We keep getting asked for a small drive to go under straight feed tracks, the kind that carries oriented parts from a bowl feeder to the escapement. I'd like our own linear vibratory feeder drive, about 1,500 a year. Customers screw on a track made for their part: up to 1.8 kg and 450 mm long on 50 Hz mains, about 1 kg where they have 60 Hz. Parts should move at 4 m/min or better, at much the same speed all along the track. It runs round the clock in dry factory halls and nobody will oil it. Fitters swap tracks, so they must be able to set it up again on site with hand tools.

It has to fit what's already out there. Stands are welded steel, stiff but not heavy, with four clearance holes for M6 screws from below, at 150 x 60 mm. Tracks are drilled for M5, either four in line at 46 mm pitch or four at 92 x 30 mm, and their screws reach in 10 mm at most. Power comes from the usual feeder controller, 220 V, which varies the voltage and can tune the frequency; keep it under 30 VA. Not over 200 mm long or 120 mm high, cable aside, because it sits under guarding, and under 4.5 kg so that one fitter can place it. Live parts must be out of reach, and all metal that can be touched must be earthed.

Parts and labour should stay under 170 euros. We have CNC mills and lathes, saws, welding and an assembly bench. Within an hour's drive there are foundries, moulders, sheet metal shops, press shops, coil winders, platers and painters, plus the usual catalogue suppliers.

## Design

**What has to shake, and how hard**

Parts creep forward if the track throws them forward and slightly up, then drops back under them. Mains current through an electromagnet pulls twice per cycle, so 50 Hz gives 100 pulls a second. I aim for a swing of 0.25 mm each way, tilted 13 degrees. Peak acceleration is 0.25 mm x (628/s)² = 99 m/s², and 22 m/s² of that is upward, so parts do leave the track. Peak forward speed is 0.25 x 628 x cos 13° = 153 mm/s, or 9 m/min. An average of 4 m/min looks reachable, but needs a test.

A motor with an eccentric would do it too, but its bearings would run day and night, and its stroke wouldn't follow the controller's voltage. Magnet and leaf springs have nothing to oil.

**Where the reaction goes**

The top with its track weighs about 2.5 kg: I size for 2 kg of track, and the top itself comes to about 0.47 kg. Shaking it takes 2.47 kg x (628/s)² x 0.25 mm = 244 N. If the magnet sits straight on a base plate, the body that reacts weighs about 1.8 kg, less than what it shakes, and a light stand will feel that. So I add a heavy counter mass: a steel beam with two steel side plates, carrying the magnet. Everything below the top then weighs about 3.4 kg.

I would like this mass on soft springs, to isolate the stand. For a 50 Hz suspension under 4.6 kg, two 3 mm leaves need 43 mm of free length, which makes the drive about 137 mm high. Even separate 2 mm leaves give about 123 mm, over the 120 mm limit. I settle for 13 mm lower spans, which are stiff. The counter mass follows the top by roughly a tenth, and the whole 244 N, or slightly more, still reaches the stand. A solid pedestal would behave much the same, but a 170 x 75 x 45 mm block weighs 4.5 kg before milling. Two flat bars joined by the leaves I need anyway are cheaper.

The magnet lies between the spring packs. Behind them, its core, mount, gap and armature would add 57 mm to a base that the 150 mm bolt pitch already makes 170 mm long, and the limit is 200 mm.

**Leaves tuned just above the pulls**

Each pack has a main leaf from base to top, clamped at three rows, and a tuning leaf over the upper span only. Both are 3 mm G10 glass-epoxy, 36 mm wide, free over 38 mm. The tuning leaf has a 5 mm slot, so 31 mm of it works. With E about 18 GPa, E·b·t³/L³ gives 319 + 275 = 594 N/mm a pack. The clamps and the lower spans give a little, so I count on about 1,050 N/mm for two packs. With 2.47 kg that rings at √(1,050,000/2.47)/2π = 104 Hz, just above the 100 pulls. A 1.2 kg track rings near 125 Hz, which suits 60 Hz mains.

Bending stress is 3·E·t·x/L² = 3 x 18,000 x 3 x 0.25/38² = 28 MPa. The lower span, moving about 0.025 mm over 13 mm, sees 24 MPa. That is low, as it must be for three billion cycles a year. Spring steel of equal stiffness would be 1.3 mm thick at about 140 MPa, with fretting at every clamp. Carbon laminate would work, but the 170 euros argue for glass.

Both packs lean alike, so the top hardly rocks and the throw stays nearly even along the track.

**The magnet and its gap**

The E core has an 11 x 20 mm centre leg and 5.5 mm outer legs. The coil has 4,600 turns of 0.19 mm wire and is meant to draw about 0.11 A. At a 0.9 mm gap the peak field is µ0 x 4,600 x 0.156 A/(2 x 0.9 mm) = 0.5 T, and over 440 mm² of poles that pulls 44 N. I design for 50 N. The alternating half, 22 N, bends the springs 0.02 mm at rest; with 100 pulls a second against 104 Hz this grows about thirteenfold, to roughly 0.28 mm, and the controller's voltage trims it to the 0.25 mm I want.

The gap must be set on site. The mount slides on the beam between the side plates with 0.05 mm of play, and a foot under the core keeps the poles upright. Four M5 screws through slots clamp it, and a window in each side plate lets a feeler into the gap. At about 5 kN a screw and friction of 0.15 they hold 3,000 N against 50 N.

**Shapes and processes at 1,500 a year**

- Base, beam and top plate are sawn from bar and milled, the leaning seats with the work tilted. Casting tools would have to be paid back over few pieces, and the seats would still need milling.
- The top plate is aluminium 6061-T6, 0.31 kg. In steel it would be 0.89 kg, taken straight from the track's share.
- Side plates are laser-cut 6 mm steel, and one outline serves both sides. At 10 mm they would bring the drive to 4.5 kg, right at the limit.
- Leaves are routed from sheet. One stamped 36 x 14 x 1.5 mm plate serves twelve times, as clamp and as spacer.
- Core and armature are stamped 0.5 mm laminations, stacked and welded, the poles ground afterwards. The bobbin is moulded.
- The coil, its 130 °C thermal fuse and the soldered joints are potted in epoxy.

Screws, washers, fuse, grommet, cable clip, lugs and connectors are bought. The leaves insulate, so base and top plate each get their own earth wire from the mount. A slot in the beam passes the lower one.

**Putting it together**

The core is welded to the mount, and the coil is pushed on, wired and potted. The armature, welded to its bracket, is bolted under the top plate against a pocket wall that sets it square. Base, beam and top go in a jig and the front pack is tightened with the leaves unstressed. Then come the near side plate, the magnet from the far side, the earth wires, the rear pack and the far side plate over the lead. The gap is set and the connectors are crimped last.

**Check against the brief**

- Track of 1.8 kg at 50 Hz, 1 kg at 60 Hz: not shown. With about 0.2 kg of ballast each, they ring only 4 to 5% above the pulls, on an estimated stiffness. Both have to be measured, and the tuning leaf's thickness settled, before release.
- 4 m/min, even over 450 mm: to be tested.
- Length and height: met, 180 mm over the rear screw heads and 108 mm.
- Mass: met, 3.9 kg.
- Under 30 VA: not shown. 220 V x 0.11 A = 24 VA at the set gap, but the gap's inductance alone, 3.25 H, would pass 0.2 A; only fringing and leakage lower that. The current has to be measured; above 0.136 A the coil needs more, finer turns. A wider gap draws more.
- Round the clock, no oil: nothing needs oil; leaf life and the coil's temperature are to be tested.
- Setting up on site: met for the gap, with a key and a feeler. Tracks of other weights need ballast or other tuning leaves, which aren't in the model yet.
- Stand and track holes: met, M6 at 150 x 60 mm, M5 at 46 mm pitch and at 92 x 30 mm. Longer track screws would come through towards the core, 4 mm below the plate.
- Live parts covered: met in the drive, missed at the end of its lead, where the controller's bullet plugs are bare and can be live once pulled. The lead's three sockets are alike, so only a marker keeps the earth wire off a live plug. Before release, those joints must change to a touch-proof connector with its socket half on the controller's cable, and with an earth contact that fits no other. Which connector, and who fits its socket half to controllers already in use, has to be worked out. The model still lacks this connector.
- Earthing: base and top plate by wire from the mount, beam and side plates through clamped faces. These and the lugs' seats must be masked from paint and anodising, which the model doesn't show yet; resistance is to be tested on each drive.
- 170 euros: not costed. Bar stock, glass leaves, the shared clamp plate and the single side plate outline serve it.

One more point stays open: the stand takes the whole 244 N and isn't heavy. Its shaking has to be measured; if it spoils the feed, softer lower spans need more height from the buyer.

I accept some weak spots. Driven exactly on resonance, the swing could approach the 0.92 mm at which the poles strike, so the user must tune a little below it. A blown thermal fuse means a new magnet. Clamp screws need retightening. The earth plugs in by itself and can be forgotten, so the leaflet has it joined first and parted last. That isn't enough: the new connector must join all three wires in one push, earth first, and part earth last.

design.py (build123d, millimetres) builds the pieces and their assembly, and ends with product, the parts list, where each made piece names the folder of its shop programs. Its other words: bodies: what moves as one, the first standing still; joins: how the copies of a body hold; joints: a tree, each at 0 in the pose drawn; after: joints that move first; holds_by: the pair that keeps a setting, or hand, or load; stops: copies that meet at the end of a range; springs: their two ends; order: each copy with the way it comes from, and how far; show: about six seconds of the product at work; stands: false if it is held, hung or bolted down; mounted: what a wall, door or bench holds; along: threaded on before the wire is fixed; in_place: wound, tied or threaded where it sits; carries: the load of its use; yearly: how many are made in a year; spec: the ratings, loads, sizes and flows of such a product; harnesses: wires and cables with their ends, holds and runs, cut to length; tolerances: datums, sizes and fits that matter, by piece.

FILE: design.py
from math import cos, radians, sin, tan

from build123d import *


# Holes
M4, M5, M6 = (4, 3.3), (5, 4.2), (6, 5)  # ISO 261: diameter, tap drill
CLEAR = 5.5  # ISO 273, for M5
RUN_OUT, MOUTH = 2.5, 0.3  # drilled beyond a thread; countersunk beyond it
TAP, DEEP_TAP = 10.5, 12.5  # three pitches or more past the screws' tips
EDGE, ROOT_R = 0.5, 2

# Spring packs: both lean rearward alike, so that the track is thrown evenly from end to end
# They ring at about 104 Hz with a 2 kg track, for 50 Hz mains, and at 125 Hz with 1.2 kg, for 60 Hz
# Other tracks take ballast or tuning leaves of another thickness, with screws to suit
FRONT, REAR = ENDS = SIDES = (-1, 1)
LEAN = 13
LEAF_X, LEAF_Z = {FRONT: 14.5, REAR: 147}, 8.5  # the main leaf's inner face, at its bottom row of screws
ROWS = (0, 27, 79)  # base, beam and top plate, along the leaf
LEAF_W, LEAF_T, LEAF_PITCH = 36, 3, 19
TUNING_T, TUNING_SLOT = 3, (33, 5)
CLAMP_H, CLAMP_T, CLAMP_R = 14, 1.5, 2

# Base
BASE_L, BASE_W, BASE_H, BASE_R, NOTCH_W = 170, 75, 15, 1, 41
FOOT_PITCH = (150, 60)  # M6 to the stand
SPARE_X = 129  # spare M6 in the near side

# Counter mass
BEAM_X, BEAM_Z, BEAM_L, BEAM_W, BEAM_H = 85, 36, 120, 47, 18
SIDE_PITCH, SIDE_ROW_Z = 45, 34
SIDE_T, SIDE_R, SIDE_HOLE = 6, 6, 6
SIDE_X, SIDE_Z, KNEE_Z, RAKE = (24, 171.5), (24, 102), 44, {FRONT: 12.5, REAR: 17.5}
WINDOW_X, WINDOW = 71, (22, 7)  # for the feeler gauge
LEAD_X, LEAD_HOLE = 132, 9
STRIP_L, STRIP_PITCH, SLOT_W = 43, 22, 6.5

# Top plate
TOP_X, TOP_Z, TOP_L, TOP_W, TOP_T = 8.5, 108, 162, 45, 10
LUG_Z, NOSE_RISE = 75, 12  # the underside of each end lies square to its seat, so far above the screws
POCKET_END = 147  # of the room for the magnet
TRACK_HOLES = [(20 + 46 * i, 0) for i in range(4)] + [(x, 15 * s) for x in (140, 48) for s in SIDES]  # M5, screws enter 10 at most

# Magnet: it slides along the beam on its mount and on a foot of the core, which keep the poles upright while the gap is set
GAP, GAP_OPENS, MAGNET_Z, MOUNT_X = 0.9, 3, 71, 114.5
MOUNT_T, MOUNT_W, MOUNT_H = 10, BEAM_W - 0.05, 45
LEG, CORE_WINDOW, CORE_L, STACK = 5.5, 12, 38, 20  # outer legs and back are one LEG wide, the centre leg two
CORE_H, POLE_X = 4 * LEG + 2 * CORE_WINDOW, MOUNT_X - MOUNT_T / 2 - CORE_L
SOLE_Z = BEAM_Z + BEAM_H / 2 - MAGNET_Z
CORE_FOOT_X, CORE_FOOT_L = 5, 12  # from the poles
BOBBIN_L, BOBBIN_WALL, BOBBIN_PLAY, BOBBIN_DRAFT, LEAD_SLOT = 30, 0.9, 0.3, 0.5, 4
FLANGE_T, FLANGE_TAPER, FLANGE_RIM, COIL_BUILD, WRAP_T = 0.8, 0.15, 2, 7.5, 0.3
BOBBIN_X = POLE_X + CORE_L - LEG - BOBBIN_L / 2
EYE = (2 * (LEG + BOBBIN_PLAY), STACK + 2 * BOBBIN_PLAY)
POTTING_W, POTTING_R, POLE_PROUD = 45, 10, 1
ARMATURE_T, ANGLE_LEG, ANGLE_T, ANGLE_L, ANGLE_HOLE, ANGLE_PITCH = 8, 20, 4, 43, 13, 33
ANGLE_X = POLE_X - GAP - ARMATURE_T  # the armature's back, which the front wall of the top plate's pocket sets square

# Bought parts
WASHER_T, LOCK_T, EARTH_LOCK_T = 1, 1.2, 0.9
CLIP_T, CLIP_W, RING_T, RING_L, BARREL_Z, M4_EYE = 0.6, 9, 0.8, 12, 2, 4.3
SLEEVE_BORE, CLIP_D = 4.5, 4.8  # the clip squeezes the lead's sleeve, 5.5 across, down onto its three wires
GROMMET_BORE, BUSH_BORE, GROMMET_LIP, EARTH_D = 6, 4, 1, 2.2
FUSE, FUSE_PITCH, FUSE_LEG, FUSE_LEG_D = (5.2, 2.3, 4.1), 3, 10, 0.55  # long legs keep the heat of soldering from it
SOCKET_MOUTH = 8  # the insulating funnel, from the crimp to where the wire leaves
CLIP_RISE = 9  # a spacer sleeve puts the clip in line with the grommet
KNURLS, KNURL_R, KNURL_DEPTH = 30, 1, 0.1

# Wiring: the leaves insulate, so base and top plate each have an earth wire from the mount, with a lug and a screw at each end
CLIP_Y, CLIP_Z = 6, 11  # the clip's screw on the back of the mount
MOUNT_LUGS = [(-12, -19, -65), (-6, -10, 175), (0, -17, 90)]  # y, z and turn of the lugs to supply, top plate and base
OUTLET_Y, OUTLET_D, WIRE_PITCH = -18, 6, 2  # through the mount, in line with the coil's leads
BASE_EARTH_X, TOP_EARTH_X, TOP_EARTH_Y, EARTH_TAP = 85, 153, -16, 8.5
PASSAGE_X, PASSAGE_W = (60, 138), 10  # slot in the beam: clears the lower pole, passes the earth wire and its lug
WRAP_Y = -EYE[1] / 2 - BOBBIN_WALL - COIL_BUILD - WRAP_T  # the coil's near flank, which carries the fuse and the joints
FUSE_X, JOINT_X, JOINT_Y = BOBBIN_X - 5, BOBBIN_X + 11, WRAP_Y - FUSE[1] / 2
NEUTRAL_Z, LIVE_Z = (MAGNET_Z + s * WIRE_PITCH / 2 for s in SIDES)
BACK_X = MOUNT_X + MOUNT_T / 2
CLIP_X = BACK_X + CLIP_RISE + CLIP_T + CLIP_D / 2
SLEEVE_IN, SLEEVE_OUT, SLEEVE_WAY = (CLIP_X, CLIP_Y - 10, MAGNET_Z), (LEAD_X - 2, 51, MAGNET_Z - 5), (-0.2, 0.85, -0.5)
SOCKETS = [Location(at, (18, 0, 0)) for at in ((124, 59, 37), (116, 64, 40), (126, 69, 39))]  # live, neutral, earth
MARKER_AT, MARKER_WAY = (128, 59, 60), (-0.2, 0.7, -0.7)  # where the earth's white marker begins
EARTH_SLACK = [(124, -19, 67), (129, -17, 69)]  # bowed wider than live and neutral, so that it is the last to tear

# Both masses swing square to the leaves, the top until the poles meet
THROW = radians(LEAN)
SWING, STROKE, RECOIL = (cos(THROW), 0, -sin(THROW)), GAP / cos(THROW), 0.25

UP = (Align.CENTER, Align.CENTER, Align.MIN)
DOWN = (Align.CENTER, Align.CENTER, Align.MAX)


def seat(end, row=0):
    """A spring seat, one spacer behind the leaf: y runs up the leaf, z points away from the drive."""
    origin = (LEAF_X[end] + ROWS[row] * sin(THROW), 0, LEAF_Z + ROWS[row] * cos(THROW))
    return Plane(origin, x_dir=(0, end, 0), z_dir=Vector(SWING) * end).offset(-CLAMP_T)


def seat_holes(row, ends=ENDS):
    return [seat(end, row).location * Pos(s * LEAF_PITCH / 2, 0) for end in ends for s in SIDES]


def flank(side, x, z):
    """A place on the inner face of a side plate, z pointing outward."""
    return Location((x, side * BEAM_W / 2, z), (-90 * side, 0, 0))


def beam_holes(sides=SIDES):
    return [flank(s, BEAM_X + i * SIDE_PITCH, SIDE_ROW_Z) for s in sides for i in (-1, 0, 1)]


def mount_holes(sides=SIDES):
    return [flank(s, 0, i * STRIP_PITCH / 2) for s in sides for i in (-1, 1)]


FOOT_HOLES = [Pos(BASE_L / 2, 0, BASE_H) * at for at in GridLocations(*FOOT_PITCH, 2, 2)]
SPARE_HOLE = Location((SPARE_X, -BASE_W / 2, BASE_H / 2), (90, 0, 0))
BRACKET_HOLES = [Location((ANGLE_X - ANGLE_HOLE, s * ANGLE_PITCH / 2, LUG_Z), (180, 0, 0)) for s in SIDES]
BACK_HOLES = [Location((MOUNT_T / 2, y, z), (0, 90, turn)) for y, z, turn in [(CLIP_Y, CLIP_Z, 0), *MOUNT_LUGS]]
OUTLET = Location((MOUNT_T / 2, OUTLET_Y, 0), (0, 90, 0))
BUSH_AT = Pos(MOUNT_X, 0, MAGNET_Z) * OUTLET
BASE_EARTH, TOP_EARTH = Location((BASE_EARTH_X, 0, BASE_H), 90), Location((TOP_EARTH_X, TOP_EARTH_Y, LUG_Z), (180, 0, 0))
CLIP_SEAT, *EARTH_SEATS = [Pos(MOUNT_X, 0, MAGNET_Z) * at for at in BACK_HOLES] + [TOP_EARTH, BASE_EARTH]
FUSE_AT = Location((FUSE_X, JOINT_Y, LIVE_Z + FUSE_PITCH / 2), (0, 90, 0))  # legs toward the outlet
POLES, SPOOL = Pos(POLE_X, 0, MAGNET_Z), Location((BOBBIN_X, 0, MAGNET_Z), (0, 90, 0))


def tapped(thread, depth):
    """The room of a tapped hole, from z = 0 down."""
    with BuildPart() as hole:
        Cylinder(thread[0] / 2, depth, align=DOWN)
        Cylinder(thread[1] / 2, depth + RUN_OUT, align=DOWN)
        Cone(thread[0] / 2, thread[0] / 2 + MOUTH, MOUTH, align=DOWN)
    return hole.part


def make_base():
    foot_hole, spare_hole, seat_hole = tapped(M6, BASE_H), tapped(M6, TAP), tapped(M5, TAP)
    earth_hole = tapped(M4, EARTH_TAP)
    with BuildPart() as base:
        with BuildSketch(), Locations((BASE_L / 2, 0)):
            RectangleRounded(BASE_L, BASE_W, BASE_R)
        extrude(amount=BASE_H)
        chamfer(base.edges().filter_by(Plane.XY), EDGE)
        with Locations(*[seat(end) for end in ENDS]):
            Box(NOTCH_W, BASE_W, BASE_W, align=UP, mode=Mode.SUBTRACT)
        with Locations(*FOOT_HOLES):
            add(foot_hole, mode=Mode.SUBTRACT)
        with Locations(*seat_holes(0)):
            add(seat_hole, mode=Mode.SUBTRACT)
        with Locations(SPARE_HOLE):
            add(spare_hole, mode=Mode.SUBTRACT)
        with Locations(BASE_EARTH):
            add(earth_hole, mode=Mode.SUBTRACT)
    return base.part


def make_beam():
    side_hole, seat_hole = tapped(M5, TAP), tapped(M5, DEEP_TAP)
    with BuildPart() as beam:
        with BuildSketch(Plane((BEAM_X, 0, BEAM_Z))) as plan:
            Rectangle(BEAM_L, BEAM_W)
            Rectangle(BASE_L, LEAF_W)  # tongues as wide as the leaves
            fillet(plan.vertices().sort_by_distance((0, 0))[:4], ROOT_R)
        extrude(amount=BEAM_H / 2, both=True)
        for end in ENDS:
            split(bisect_by=seat(end), keep=Keep.BOTTOM)
        with BuildSketch(Plane.XY.offset(BEAM_Z)), Locations((sum(PASSAGE_X) / 2, 0)):
            SlotCenterToCenter(PASSAGE_X[1] - PASSAGE_X[0], PASSAGE_W)
        extrude(amount=BEAM_H / 2, both=True, mode=Mode.SUBTRACT)
        with Locations(*seat_holes(1)):
            add(seat_hole, mode=Mode.SUBTRACT)
        with Locations(*beam_holes()):
            add(side_hole, mode=Mode.SUBTRACT)
    return beam.part


def make_top_plate():
    hole, earth_hole = tapped(M5, DEEP_TAP), tapped(M4, EARTH_TAP)
    with BuildPart() as top:
        with BuildSketch(Plane.XZ):
            with Locations((TOP_X, LUG_Z)):
                Rectangle(TOP_L, TOP_Z - LUG_Z, align=Align.MIN)
            with Locations((ANGLE_X, TOP_Z - TOP_T)):
                RectangleRounded(POCKET_END - ANGLE_X, CORE_H, ROOT_R, align=(Align.MIN, Align.MAX), mode=Mode.SUBTRACT)
        extrude(amount=TOP_W / 2, both=True)
        chamfer(top.edges().filter_by(Axis.Z).group_by(SortBy.LENGTH)[-1], EDGE)
        with BuildSketch(*[seat(end, 2) for end in ENDS]), Locations((0, NOSE_RISE)):
            Rectangle(BASE_W, BASE_W, align=(Align.CENTER, Align.MAX))
        extrude(amount=BASE_W, mode=Mode.SUBTRACT)
        chamfer(top.edges().group_by(Axis.Z)[-1], EDGE)
        with Locations(*seat_holes(2), *BRACKET_HOLES, *[Pos(x, y, TOP_Z) for x, y in TRACK_HOLES]):
            add(hole, mode=Mode.SUBTRACT)
        with Locations(TOP_EARTH):
            add(earth_hole, mode=Mode.SUBTRACT)
    return top.part


def make_side_plate():
    (x0, x1), (z0, z1) = SIDE_X, SIDE_Z
    with BuildPart() as plate:
        with BuildSketch() as outline:
            Polygon((x0, z0), (x1 - (z1 - z0) * tan(radians(RAKE[REAR])), z0), (x1, z1),
                    (x0 + (z1 - KNEE_Z) * tan(radians(RAKE[FRONT])), z1), (x0, KNEE_Z), align=None)
            bottom, knee, top = outline.vertices().group_by(Axis.Y)
            fillet(bottom + top, SIDE_R)
            with Locations((BEAM_X, SIDE_ROW_Z)), GridLocations(SIDE_PITCH, 0, 3, 1):
                Circle(SIDE_HOLE / 2, mode=Mode.SUBTRACT)
            with Locations((WINDOW_X, MAGNET_Z)):
                SlotOverall(*WINDOW, rotation=90, mode=Mode.SUBTRACT)
            with Locations((LEAD_X, MAGNET_Z)):
                Circle(LEAD_HOLE / 2, mode=Mode.SUBTRACT)
            with Locations((MOUNT_X, MAGNET_Z)), GridLocations(0, STRIP_PITCH, 1, 2):
                SlotOverall(M5[0] + 2 * GAP_OPENS, SLOT_W, mode=Mode.SUBTRACT)  # to set the air gap
        extrude(amount=SIDE_T)
    return plate.part


def strap(rows, thickness, width=LEAF_W, pitch=LEAF_PITCH, slot=None):
    """A flat strip with a pair of screw holes at each row."""
    with BuildPart() as flat:
        with BuildSketch():
            with Locations((0, (rows[0] + rows[-1]) / 2)):
                RectangleRounded(width, rows[-1] - rows[0] + CLAMP_H, CLAMP_R)
                if slot:
                    SlotOverall(*slot, rotation=90, mode=Mode.SUBTRACT)
            with Locations(*[(0, y) for y in rows]), GridLocations(pitch, 0, 2, 1):
                Circle(CLEAR / 2, mode=Mode.SUBTRACT)
        extrude(amount=thickness)
    return flat.part


def make_main_leaf():
    return strap(ROWS, LEAF_T)


def make_tuning_leaf():
    return strap(ROWS[1:], TUNING_T, slot=TUNING_SLOT)


def make_clamp_plate():
    return strap([0], CLAMP_T)


def make_washer_strip():
    return strap([0], CLAMP_T, STRIP_L, STRIP_PITCH)


def make_magnet_mount():
    side_hole, back_hole = tapped(M5, TAP), tapped(M4, MOUNT_T)
    with BuildPart() as mount:
        with Locations((0, 0, SOLE_Z)):
            Box(MOUNT_T, MOUNT_W, MOUNT_H, align=UP)
        with Locations(OUTLET):
            CounterSinkHole(OUTLET_D / 2, OUTLET_D / 2 + MOUTH, counter_sink_angle=90)
        with Locations(*mount_holes()):
            add(side_hole, mode=Mode.SUBTRACT)
        with Locations(*BACK_HOLES):
            add(back_hole, mode=Mode.SUBTRACT)
    return mount.part


def make_core():  # E laminations
    with BuildPart() as core:
        with BuildSketch(Plane.XZ):
            Rectangle(CORE_L, CORE_H, align=(Align.MIN, Align.CENTER))
            with Locations((CORE_FOOT_X, SOLE_Z)):
                Rectangle(CORE_FOOT_L, LEG, align=Align.MIN)
            with GridLocations(0, 2 * LEG + CORE_WINDOW, 1, 2):
                Rectangle(CORE_L - LEG, CORE_WINDOW, align=(Align.MIN, Align.CENTER), mode=Mode.SUBTRACT)
        extrude(amount=STACK / 2, both=True)
    return core.part


def make_armature():  # I laminations
    with BuildPart() as armature:
        Box(ARMATURE_T, STACK, CORE_H, align=(Align.MIN, Align.CENTER, Align.CENTER))
    return armature.part


def make_armature_bracket():  # sharp-cornered angle DIN 1022
    with BuildPart() as bracket:
        with BuildSketch(Plane.XZ):
            Rectangle(ANGLE_LEG, ANGLE_T, align=Align.MIN)
            Rectangle(ANGLE_T, ANGLE_LEG, align=Align.MIN)
        extrude(amount=ANGLE_L / 2, both=True)
        with Locations((ANGLE_HOLE, 0)), GridLocations(0, ANGLE_PITCH, 1, 2):
            Hole(CLEAR / 2)
    return bracket.part


def round_eye(build):
    """Sizes of the outline that lies so far outside the bobbin's tube."""
    r = BOBBIN_WALL + build
    return EYE[0] + 2 * r, EYE[1] + 2 * r, r


def lead_slot():
    """The room in a flange through which the winding's start leaves, clear of the layers."""
    with BuildPart() as slot, Locations((0, -EYE[1] / 2 - BOBBIN_WALL, BOBBIN_L / 2)):
        Box(LEAD_SLOT, CORE_WINDOW, FLANGE_T + FLANGE_TAPER, align=(Align.CENTER, Align.MAX, Align.MAX))
    return slot.part


def make_bobbin():
    inner, slot = BOBBIN_L / 2 - FLANGE_T, lead_slot()
    with BuildPart() as bobbin:
        with BuildSketch(Plane.XY.offset(inner - FLANGE_TAPER)):
            RectangleRounded(*round_eye(0))
        with BuildSketch(Plane.XY.offset(inner)):
            RectangleRounded(*round_eye(COIL_BUILD + FLANGE_RIM))
        loft()
        faces = bobbin.faces().sort_by(Axis.Z)
        extrude(faces[0], inner - FLANGE_TAPER, dir=(0, 0, -1))
        extrude(faces[-1], FLANGE_T, dir=(0, 0, 1))
        with BuildSketch():
            Rectangle(*EYE)
        extrude(amount=BOBBIN_L / 2, taper=-BOBBIN_DRAFT, mode=Mode.SUBTRACT)
        add(slot, mode=Mode.SUBTRACT)
        mirror(about=Plane.XY)
    return bobbin.part


def wound(inside, outside):
    with BuildPart() as layers:
        with BuildSketch():
            RectangleRounded(*round_eye(outside))
            RectangleRounded(*round_eye(inside), mode=Mode.SUBTRACT)
        extrude(amount=BOBBIN_L / 2 - FLANGE_T - FLANGE_TAPER, both=True)
    return layers.part


def make_coil():
    return wound(0, COIL_BUILD)


def make_insulating_wrap():
    return wound(COIL_BUILD, COIL_BUILD + WRAP_T)


def make_thermal_fuse():
    with BuildPart() as fuse:
        Box(*FUSE, align=DOWN)
        with GridLocations(FUSE_PITCH, 0, 2, 1):
            Cylinder(FUSE_LEG_D / 2, FUSE_LEG, align=UP)
    return fuse.part


def make_outlet_bush():  # keeps the coil's leads off the mount; the potting holds its flange
    with BuildPart() as bush:
        Cylinder(OUTLET_D / 2, MOUNT_T, align=DOWN)
        with Locations((0, 0, -MOUNT_T)):
            Cylinder(OUTLET_D / 2 + GROMMET_LIP, GROMMET_LIP, align=DOWN)
        Hole(BUSH_BORE / 2)
    return bush.part


def make_coil_potting():  # shuts in the winding, the fuse and the joints, and carries the leads through the mount
    inserts = [POLES * make_core(), SPOOL * make_bobbin(), FUSE_AT * make_thermal_fuse(), BUSH_AT * make_outlet_bush()]
    with BuildPart() as resin:
        with BuildSketch(Plane.YZ.offset(POLE_X + POLE_PROUD)), Locations((0, MAGNET_Z)):
            RectangleRounded(POTTING_W, CORE_H - 2 * LEG, POTTING_R)
        extrude(amount=CORE_L - POLE_PROUD)
        with Locations(BUSH_AT):
            Cylinder(BUSH_BORE / 2, MOUNT_T, align=DOWN)
        for build, half in ((0, BOBBIN_L / 2), (COIL_BUILD + WRAP_T, BOBBIN_L / 2 - FLANGE_T)):
            with BuildSketch(SPOOL):
                RectangleRounded(*round_eye(build))
            extrude(amount=half, both=True, mode=Mode.SUBTRACT)
        add(inserts, mode=Mode.SUBTRACT)
    return resin.part


def make_screw(d, length, head, key):  # ISO 4762, with a knurled head
    with BuildPart() as screw:
        Cylinder(head / 2, d, align=UP)
        fillet(screw.edges().sort_by(Axis.Z)[-1], d / 8)
        with BuildSketch(), PolarLocations(head / 2 + KNURL_R - KNURL_DEPTH, KNURLS):
            Circle(KNURL_R)
        extrude(amount=0.8 * d, mode=Mode.SUBTRACT)
        Cylinder(d / 2, length, align=DOWN)
        with BuildSketch(Plane.XY.offset(d)):
            RegularPolygon(key / 2, 6, major_radius=False)
        extrude(amount=-0.55 * d, mode=Mode.SUBTRACT)
    return screw.part


def make_bracket_bolt():  # ISO 4017 M5x16, which a spanner reaches with a side plate off
    with BuildPart() as bolt:
        with BuildSketch():
            RegularPolygon(4, 6, major_radius=False)
        extrude(amount=3.5)
        Cylinder(M5[0] / 2, 16, align=DOWN)
    return bolt.part


def make_washer(bore, outside, thickness, slit=0):  # ISO 7089; with a slit, DIN 127
    with BuildPart() as washer:
        with BuildSketch():
            Circle(outside / 2)
            Circle(bore / 2, mode=Mode.SUBTRACT)
            if slit:
                Rectangle(outside, slit, align=(Align.MIN, Align.CENTER), mode=Mode.SUBTRACT)
        extrude(amount=thickness)
    return washer.part


def make_grommet():
    with BuildPart() as grommet:
        Cylinder(LEAD_HOLE / 2, SIDE_T, align=UP)
        with Locations((0, 0, -GROMMET_LIP), (0, 0, SIDE_T)):
            Cylinder(LEAD_HOLE / 2 + GROMMET_LIP, GROMMET_LIP, align=UP)
        Hole(GROMMET_BORE / 2)
    return grommet.part


def make_cable_clamp():
    with BuildPart() as clip:
        with BuildSketch(Plane.XZ):
            with Locations((-CLIP_W / 2, 0)):
                Rectangle(CLIP_W / 2 + CLIP_Z, 2 * CLIP_T, align=Align.MIN)
            with Locations((CLIP_Z, CLIP_D / 2 + CLIP_T)):
                Circle(CLIP_D / 2 + CLIP_T)
                Circle(CLIP_D / 2, mode=Mode.SUBTRACT)
        extrude(amount=CLIP_W / 2, both=True)
        Hole(M4_EYE / 2)
    return clip.part


def make_earth_lug():
    with BuildPart() as lug:
        with BuildSketch():
            Circle(4)
            Rectangle(2, RING_L, align=(Align.CENTER, Align.MAX))
            Circle(M4_EYE / 2, mode=Mode.SUBTRACT)
        extrude(amount=RING_T)
        with BuildSketch(Plane.XZ.offset(RING_L)), Locations((0, BARREL_Z)):
            Circle(1.8)
            Circle(EARTH_D / 2, mode=Mode.SUBTRACT)
        extrude(amount=-RING_L / 2)
    return lug.part


def make_crimp_socket():  # for a 4 mm bullet plug
    with BuildPart() as socket:
        with BuildSketch(Plane.XZ):
            Polygon((0, 0), (1.2, 0), (2, SOCKET_MOUTH), (3, SOCKET_MOUTH), (3, 4), (2.2, 3), (2.2, -1), (3.5, -2),
                    (3.5, -16), (2, -16), (2, -4), (0, -4), align=None)
        revolve()
    return socket.part


if __name__ == "__main__":
    main_leaf, tuning_leaf, clamp = make_main_leaf(), make_tuning_leaf(), make_clamp_plate()
    side_plate, strip = make_side_plate(), make_washer_strip()
    screw, long_screw = (make_screw(5, length, 8.5, 4) for length in (16, 20))
    small_screw, clip_screw = (make_screw(4, length, 7, 3) for length in (8, 20))
    bolt, socket = make_bracket_bolt(), make_crimp_socket()
    washer, lock = make_washer(5.3, 10, WASHER_T), make_washer(5.1, 9.2, LOCK_T, 0.6)
    small_lock, lug = make_washer(4.1, 7.6, EARTH_LOCK_T, 0.6), make_earth_lug()

    magnet = Pos(MOUNT_X, 0, MAGNET_Z)
    pack = [CLAMP_T + LEAF_T + tuning for tuning in (0, TUNING_T, TUNING_T)]
    on_row = [[at * Pos(Z=pack[row] + CLAMP_T) for at in seat_holes(row)] for row in range(3)]
    on_sides = [at * Pos(Z=SIDE_T) for at in beam_holes()]
    on_strips = [magnet * at * Pos(Z=SIDE_T + CLAMP_T) for at in mount_holes()]
    on_bracket = [at * Pos(Z=ANGLE_T) for at in BRACKET_HOLES]
    on_wiring = [at * Pos(Z=RING_T) for at in EARTH_SEATS] + [CLIP_SEAT * Pos(Z=CLIP_RISE + 2 * CLIP_T)]
    small_heads = [at * Pos(Z=EARTH_LOCK_T) for at in on_wiring]
    places = on_row[0] + on_sides + on_strips + on_row[1] + on_row[2] + on_bracket
    heads = [at * Pos(Z=WASHER_T + LOCK_T) for at in places]

    assembly = Compound(children=[
        Location() * make_base(),  # Base-1
        Location() * make_beam(),  # Beam-1
        Location() * make_top_plate(),  # Top plate-1
        *[seat(end).offset(CLAMP_T).location * main_leaf for end in ENDS],  # Main leaf spring
        *[seat(end).offset(CLAMP_T + LEAF_T).location * tuning_leaf for end in ENDS],  # Tuning leaf spring
        *[seat(end, row).offset(pack[row]).location * clamp for row in range(3) for end in ENDS],  # Clamp plate
        *[seat(end, row).location * clamp for row in range(3) for end in ENDS],  # Clamp plate
        Location((0, -BEAM_W / 2, 0), (90, 0, 0)) * side_plate,  # Side plate-1
        Location((0, BEAM_W / 2 + SIDE_T, 0), (90, 0, 0)) * side_plate,  # Side plate-2
        *[flank(s, MOUNT_X, MAGNET_Z) * Location((0, 0, SIDE_T), 90) * strip for s in SIDES],  # Washer strip
        magnet * make_magnet_mount(),  # Magnet mount-1
        POLES * make_core(),  # Core-1
        SPOOL * make_bobbin(),  # Bobbin-1
        SPOOL * make_coil(),  # Coil-1
        SPOOL * make_insulating_wrap(),  # Insulating wrap-1
        FUSE_AT * make_thermal_fuse(),  # Thermal fuse-1
        BUSH_AT * make_outlet_bush(),  # Outlet bush-1
        Location() * make_coil_potting(),  # Coil potting-1
        Location((POLE_X - GAP, 0, MAGNET_Z), (0, 180, 0)) * make_armature(),  # Armature-1
        Location((ANGLE_X, 0, LUG_Z), (0, 180, 0)) * make_armature_bracket(),  # Armature bracket-1
        *[at * washer for at in places],  # Washer
        *[at * Pos(Z=WASHER_T) * lock for at in places],  # Lock washer
        *[at * screw for at in heads[:14]],  # Screw
        *[at * long_screw for at in heads[14:-2]],  # Long screw
        *[at * bolt for at in heads[-2:]],  # Bracket bolt
        flank(1, LEAD_X, MAGNET_Z) * make_grommet(),  # Grommet-1
        CLIP_SEAT * make_washer(M4_EYE, 8, CLIP_RISE),  # Spacer sleeve-1
        CLIP_SEAT * Pos(Z=CLIP_RISE) * make_cable_clamp(),  # Cable clamp-1
        *[at * lug for at in EARTH_SEATS],  # Earth lug
        *[at * small_lock for at in on_wiring],  # Small lock washer
        *[at * small_screw for at in small_heads[:-1]],  # Small screw
        small_heads[-1] * clip_screw,  # Clip screw-1
        *[at * socket for at in SOCKETS],  # Crimp socket
    ])

# Numbers of the M5 fasteners
BASE_ROW, SIDE_ROW, STRIP_ROW = range(1, 5), range(5, 11), range(11, 15)
BEAM_ROW, TOP_ROW, BRACKET_ROW = range(15, 19), range(19, 23), range(23, 25)


def copies(name, *numbers):
    return [f"{name}-{n}" for n in numbers]


def fasteners(*numbers):
    """Washers, lock washers and screws at the numbered places."""
    screws = copies("Screw", *range(1, 15)) + copies("Long screw", *range(1, 9)) + copies("Bracket bolt", 1, 2)
    return [copies("Washer", *numbers), copies("Lock washer", *numbers), [screws[n - 1] for n in numbers]]


def put(way, *lots, travel=30):
    return [{"put": lot, "from": way, "travel": travel} for lot in lots]


def spring_pack(n, end):
    return put(seat(end).z_dir, copies("Clamp plate", n + 6, n + 8, n + 10), copies("Main leaf spring", n),
               copies("Tuning leaf spring", n), copies("Clamp plate", n, n + 2, n + 4),
               *fasteners(*[k for row in (BASE_ROW, BEAM_ROW, TOP_ROW) for k in row[2 * n - 2:2 * n]]))


def earth_points(*numbers):
    """Lugs, lock washers and screws: 1 the supply's, 2 and 4 on the top plate's wire, 3 and 5 on the base's."""
    return [copies(name, *numbers) for name in ("Earth lug", "Small lock washer", "Small screw")]


def lug_end(n, on):
    """Where the wire leaves an earth lug's barrel."""
    lug, mouth = f"Earth lug-{n}", EARTH_SEATS[n - 1] * Pos(0, -RING_L, BARREL_Z)
    return {"on": on, "drawn": lug, "by": "ring M4", "after": lug,
            "at": mouth.position, "out": -mouth.y_axis.direction, "row": mouth.z_axis.direction}


def socket_end(n, keyed):
    """A socket for the controller's cable, crimped on once the lead is through the grommet."""
    socket, mouth = f"Crimp socket-{n}", SOCKETS[n - 1] * Pos(Z=SOCKET_MOUTH)
    return {"on": socket, "drawn": socket, "by": "bullet 4", "after": socket, "fitted_in_place": True, "keyed": keyed,
            "at": mouth.position, "out": mouth.z_axis.direction}


def soldered(on, x, z):
    """A joint on the coil's wrap, which the potting shuts in."""
    return {"on": on, "by": "solder", "at": [x, JOINT_Y, z], "out": [1, 0, 0]}


def through_mount(z):
    return [[x, OUTLET_Y, z] for x in (BACK_X - MOUNT_T, BACK_X)]


AMPS, COIL_WIRE, EARTH_WIRE = 0.11, "0.75 mm2 PTFE 600 V grey", "0.75 mm2 silicone flex"  # the PTFE is etched, for the potting to bond
STEEL, CORE_STEEL = "mild steel S235", "electrical steel M400-50A"

product = {
    "name": "Linear vibratory feeder drive",
    "yearly": 1500,
    "pieces": {
        "Base": {"folder": "base", "material": STEEL, "finish": "#474c55 paint"},
        "Beam": {"folder": "beam", "material": STEEL, "finish": "#474c55 paint"},
        "Top plate": {"folder": "top_plate", "material": "aluminium 6061-T6", "finish": "#999a96 anodised aluminium"},
        "Side plate": {"folder": "side_plate", "material": STEEL, "finish": "#d6d3c2 paint"},
        "Main leaf spring": {"folder": "main_leaf", "material": "G10 laminate", "finish": "#86a594 plastic"},
        "Tuning leaf spring": {"folder": "tuning_leaf", "material": "G10 laminate", "finish": "#86a594 plastic"},
        "Clamp plate": {"folder": "clamp_plate", "material": "steel DC01", "finish": "nickel"},
        "Washer strip": {"folder": "washer_strip", "material": "steel DC01", "finish": "nickel"},
        "Magnet mount": {"folder": "magnet_mount", "material": STEEL, "finish": "black paint"},
        "Core": {"folder": "core", "material": CORE_STEEL, "finish": "black paint"},
        "Armature": {"folder": "armature", "material": CORE_STEEL, "finish": "black paint"},
        "Armature bracket": {"folder": "armature_bracket", "material": STEEL, "finish": "black paint"},
        "Bobbin": {"folder": "bobbin", "material": "PBT-GF30 V0", "finish": "black plastic"},
        "Coil": {"folder": "coil", "material": "copper winding", "finish": "copper"},
        "Insulating wrap": {"folder": "insulating_wrap", "material": "insulation winding", "finish": "black plastic"},
        "Coil potting": {"folder": "coil_potting", "material": "cast epoxy", "finish": "black plastic"},
        "Thermal fuse": {"bought": "radial thermal fuse 130 C, 250 V 1 A", "material": "bakelite", "finish": "black plastic"},
        "Washer": {"bought": "ISO7089 M5", "finish": "nickel"},
        "Lock washer": {"bought": "spring lock washer DIN 127 M5", "material": "spring steel", "finish": "nickel"},
        "Small lock washer": {"bought": "spring lock washer DIN 127 M4", "material": "spring steel", "finish": "nickel"},
        "Screw": {"bought": "ISO4762 M5x16", "finish": "nickel"},
        "Long screw": {"bought": "ISO4762 M5x20", "finish": "nickel"},
        "Small screw": {"bought": "ISO4762 M4x8", "finish": "nickel"},
        "Clip screw": {"bought": "ISO4762 M4x20", "finish": "nickel"},
        "Bracket bolt": {"bought": "ISO4017 M5x16", "finish": "nickel"},
        "Spacer sleeve": {"bought": "spacer sleeve 8 x 4.3 x 9", "material": "brass C360", "finish": "nickel"},
        "Grommet": {"bought": "rubber grommet, 9 hole, 6 bore, 6 panel", "material": "rubber", "finish": "black rubber"},
        "Outlet bush": {"bought": "flanged cable bush, 6 hole, 4 bore, 10 long", "material": "silicone", "finish": "black rubber"},
        "Cable clamp": {"bought": "P-clip cable clamp 4.8 mm, M4", "material": "steel DC01", "finish": "zinc steel"},
        "Earth lug": {"bought": "crimp ring terminal M4, 0.5-1 mm2, with insulation grip", "material": "copper", "finish": "tin"},
        "Crimp socket": {"bought": "insulated crimp bullet connector 4 mm, 0.5-1.5 mm2, 250 V 10 A", "material": "PA6",
                         "finish": "#e8707e plastic", "grams": 1},
    },
    "bodies": {
        # Each leaf is clamped to all the bodies that it spans, and is listed with the lowest
        "base": ["Base-1", *copies("Main leaf spring", 1, 2)],
        "counter mass": ["Beam-1", "Grommet-1", *copies("Side plate", 1, 2), *copies("Clamp plate", 3, 4, 9, 10),
                         *copies("Tuning leaf spring", 1, 2), *sum(fasteners(*BEAM_ROW, *SIDE_ROW), [])],
        "magnet": ["Magnet mount-1", "Core-1", "Bobbin-1", "Coil-1", "Insulating wrap-1", "Thermal fuse-1",
                   "Outlet bush-1", "Coil potting-1", "Spacer sleeve-1", "Cable clamp-1", "Small lock washer-6", "Clip screw-1",
                   *copies("Washer strip", 1, 2), *sum(fasteners(*STRIP_ROW) + earth_points(1, 2, 3), [])],
        "top": ["Top plate-1", "Armature-1", "Armature bracket-1", *copies("Clamp plate", 5, 6, 11, 12),
                *sum(fasteners(*TOP_ROW, *BRACKET_ROW) + earth_points(4), [])],
    },
    "joins": [["Core-1", "Magnet mount-1", "weld"], ["Armature-1", "Armature bracket-1", "weld"],  # TIG
              ["Bobbin-1", "Core-1", "glue"], ["Coil-1", "Bobbin-1", "glue"], ["Insulating wrap-1", "Coil-1", "glue"],  # varnish
              ["Thermal fuse-1", "Insulating wrap-1", "glue"],
              *[["Coil potting-1", inside, "glue"] for inside in ("Core-1", "Insulating wrap-1", "Thermal fuse-1")]],
    "joints": [
        # Recoil and stroke are the bending of the leaves, on flat arcs and with no guide. Only the poles stop them;
        # the other ends are what the leaves bear, and in use the counter mass moves about 0.025
        {"name": "recoil", "type": "slide", "on": "base", "moves": "counter mass", "at": [BEAM_X, 0, BEAM_Z],
         "axis": SWING, "range": [-RECOIL, RECOIL]},
        {"name": "stroke", "type": "slide", "on": "counter mass", "moves": "top", "at": [POLE_X, 0, MAGNET_Z],
         "axis": SWING, "range": [-STROKE, STROKE]},
        {"name": "gap", "type": "slide", "on": "counter mass", "moves": "magnet", "at": [MOUNT_X, 0, MAGNET_Z],
         "axis": [1, 0, 0], "range": [-GAP, GAP_OPENS], "holds_by": ["Washer strip-1", "Side plate-1"]},  # both sides clamp
    ],
    "stops": [{"joint": "stroke", "at": STROKE, "between": ["Armature-1", "Core-1"]},
              {"joint": "gap", "at": -GAP, "between": ["Core-1", "Armature-1"]},
              {"joint": "gap", "at": GAP_OPENS, "between": ["Screw-11", "Side plate-1"]}],
    "springs": [{"copy": f"{leaf} leaf spring-{n}", "from": [body, seat(end).from_local_coords((0, ROWS[row], out))],
                 "to": ["top", seat(end).from_local_coords((0, ROWS[2], out))]}
                for leaf, body, row, out in (("Main", "base", 0, CLAMP_T + LEAF_T / 2),
                                             ("Tuning", "counter mass", 1, CLAMP_T + LEAF_T + TUNING_T / 2))
                for n, end in enumerate(ENDS, 1)],
    "harnesses": [
        {"name": "Fuse link", "after": "Thermal fuse-1",  # the winding's own finish, sleeved, to the fuse's upper leg
         "ends": {"fuse": soldered("Thermal fuse-1", FUSE_X + FUSE_LEG, LIVE_Z + FUSE_PITCH),
                  "finish": {"on": "Coil-1", "by": "lead", "at": [JOINT_X, JOINT_Y, LIVE_Z + FUSE_PITCH], "out": [-1, 0, 0]}},
         "runs": [["fuse", 5, "finish"]],
         "wires": [["L fused", "fuse.2", "finish.2", "AWG32 PTFE 600 V white", AMPS]]},
        {"name": "Supply lead", "after": "@coil",  # from the controller, which has the switch and a T 0.5 A fuse
         "ends": {"live": socket_end(1, "grey wire, may change places with neutral"),
                  "neutral": socket_end(2, "grey wire, may change places with live"),
                  "earth": socket_end(3, "yellow wire with a white earth marker"),
                  "fuse": soldered("Thermal fuse-1", FUSE_X + FUSE_LEG, LIVE_Z), "start": soldered("Coil-1", JOINT_X, NEUTRAL_Z),
                  "mount": lug_end(1, "Magnet mount-1")},
         "holds": {"inner": {"at": SLEEVE_IN, "along": [0, 1, 0]},
                   "clip": {"by": "Cable clamp-1", "after": "Cable clamp-1", "at": [CLIP_X, CLIP_Y, MAGNET_Z], "along": [0, 1, 0]},
                   "outer": {"at": SLEEVE_OUT, "along": SLEEVE_WAY},
                   "marker": {"at": MARKER_AT, "along": MARKER_WAY}},
         "runs": [["fuse", 46, *through_mount(LIVE_Z), "inner"], ["start", 40, *through_mount(NEUTRAL_Z), "inner"],
                  ["mount", 26, *EARTH_SLACK, "inner"],
                  {"via": ["inner", 10, "clip", 46, [LEAD_X, BEAM_W / 2 + SIDE_T / 2, MAGNET_Z], "outer"], "cover": f"sleeve {SLEEVE_BORE}"},
                  ["outer", 24, "live"], ["outer", 28, "neutral"], ["outer", 10, "marker"],
                  {"via": ["marker", 16, "earth"], "cover": "white shrink"}],
         "wires": [["L", "live.1", "fuse.1", COIL_WIRE, AMPS], ["N", "neutral.1", "start.1", COIL_WIRE, AMPS],
                   ["PE", "earth.1", "mount.1", f"{EARTH_WIRE} yellow"]]},
        {"name": "Top plate earth", "after": "Earth lug-4",  # a free U under the lead takes the stroke and the gap setting
         "ends": {"top": lug_end(4, "Top plate-1"), "mount": lug_end(2, "Magnet mount-1")},
         "runs": [["mount", 56, "top"]],
         "wires": [["PE", "mount.1", "top.1", f"{EARTH_WIRE} green-yellow"]]},
        {"name": "Base earth", "after": "Earth lug-5",  # a free bow up through the beam takes the recoil and the gap setting
         "ends": {"base": lug_end(5, "Base-1"), "mount": lug_end(3, "Magnet mount-1")},
         "runs": [["mount", 43, "base"]],
         "wires": [["PE", "mount.1", "base.1", f"{EARTH_WIRE} green-yellow"]]},
    ],
    "order": [
        {"group": "magnet", "steps": [
            {"put": ["Magnet mount-1"]}, *put([-1, 0, 0], ["Core-1"], ["Outlet bush-1"]),
            {"group": "coil", "steps": [{"put": ["Bobbin-1"]}, {"put": ["Coil-1"], "in_place": "wound"},
                                        {"put": ["Insulating wrap-1"], "in_place": "wound"}, *put([0, -1, 0], ["Thermal fuse-1"])]},
            *put([-1, 0, 0], ["@coil"], travel=40), {"put": ["Coil potting-1"], "in_place": "poured"},
            *put([1, 0, 0], *earth_points(1), ["Spacer sleeve-1"], ["Cable clamp-1"], ["Small lock washer-6"], ["Clip screw-1"])]},
        {"group": "top", "steps": [
            {"put": ["Armature bracket-1"]}, *put([1, 0, 0], ["Armature-1"]),
            *put([0, 0, 1], ["Top plate-1"]), *put([0, 0, -1], *fasteners(*BRACKET_ROW), *earth_points(4))]},
        {"put": ["Base-1"]}, *put([0, 0, 1], *earth_points(5)),  # the wire's free lug goes up through the beam
        *put([0, 0, 1], ["Beam-1"], ["@top"]),  # in a jig until the leaves are tight
        *spring_pack(1, FRONT),
        *put([0, -1, 0], ["Side plate-1"], *fasteners(*SIDE_ROW[:3])),
        *put([0, 1, 0], ["@magnet"], travel=70),
        *put([0, -1, 0], ["Washer strip-1"], *fasteners(*STRIP_ROW[:2])),
        {"put": copies("Earth lug", 2, 3), "path": [[18, 0, 0], [0, 0, 4], [0, 40, 0]]},  # fingers from the open far side
        *put([1, 0, 0], *earth_points(2, 3)[1:], travel=60),  # a straight driver through the open rear
        *spring_pack(2, REAR),
        *put([0, 1, 0], ["Side plate-2"], ["Grommet-1"], travel=70),  # over the lead
        *put([0, 1, 0], ["Washer strip-2"], *fasteners(*SIDE_ROW[3:], *STRIP_ROW[2:])),
        *put([0, 0, -1], copies("Crimp socket", 1, 2, 3), travel=10),
    ],
    "show": [{"move": {"stroke": to, "recoil": to / 10}, "seconds": 0.4} for to in (0.5, -0.5) * 7 + (0,)],
    "tolerances": {  # the two widths that leave the mount free to slide
        "Beam": {"datums": [[MOUNT_X, -BEAM_W / 2, BEAM_Z]], "features": [{"at": [MOUNT_X, BEAM_W / 2, BEAM_Z], "place": 0.02}]},
        "Magnet mount": {"datums": [[0, -MOUNT_W / 2, 0]], "features": [{"at": [0, MOUNT_W / 2, 0], "place": 0.02}]}},
    "stands": False, "mounted": ["Base-1"],  # bolted to its stand in use
    "carries": [{"on": ["Top plate-1"], "newtons": 20}],  # a track of 2 kg
    "spec": {"volts": 220, "watts": 24, "grams": 3900, "size": [180, None, TOP_Z],  # 24 VA, about 4 W of it heat
             "mates": [["Base-1", "M6"], ["Top plate-1", "M5"]],
             "loads": [{"on": "Armature-1", "newtons": 50, "way": [1, 0, 0], "at": [POLE_X - GAP, 0, MAGNET_Z]},  # peak pull
                       {"on": "Core-1", "newtons": 50, "way": [-1, 0, 0], "at": [POLE_X, 0, MAGNET_Z]}]},
}
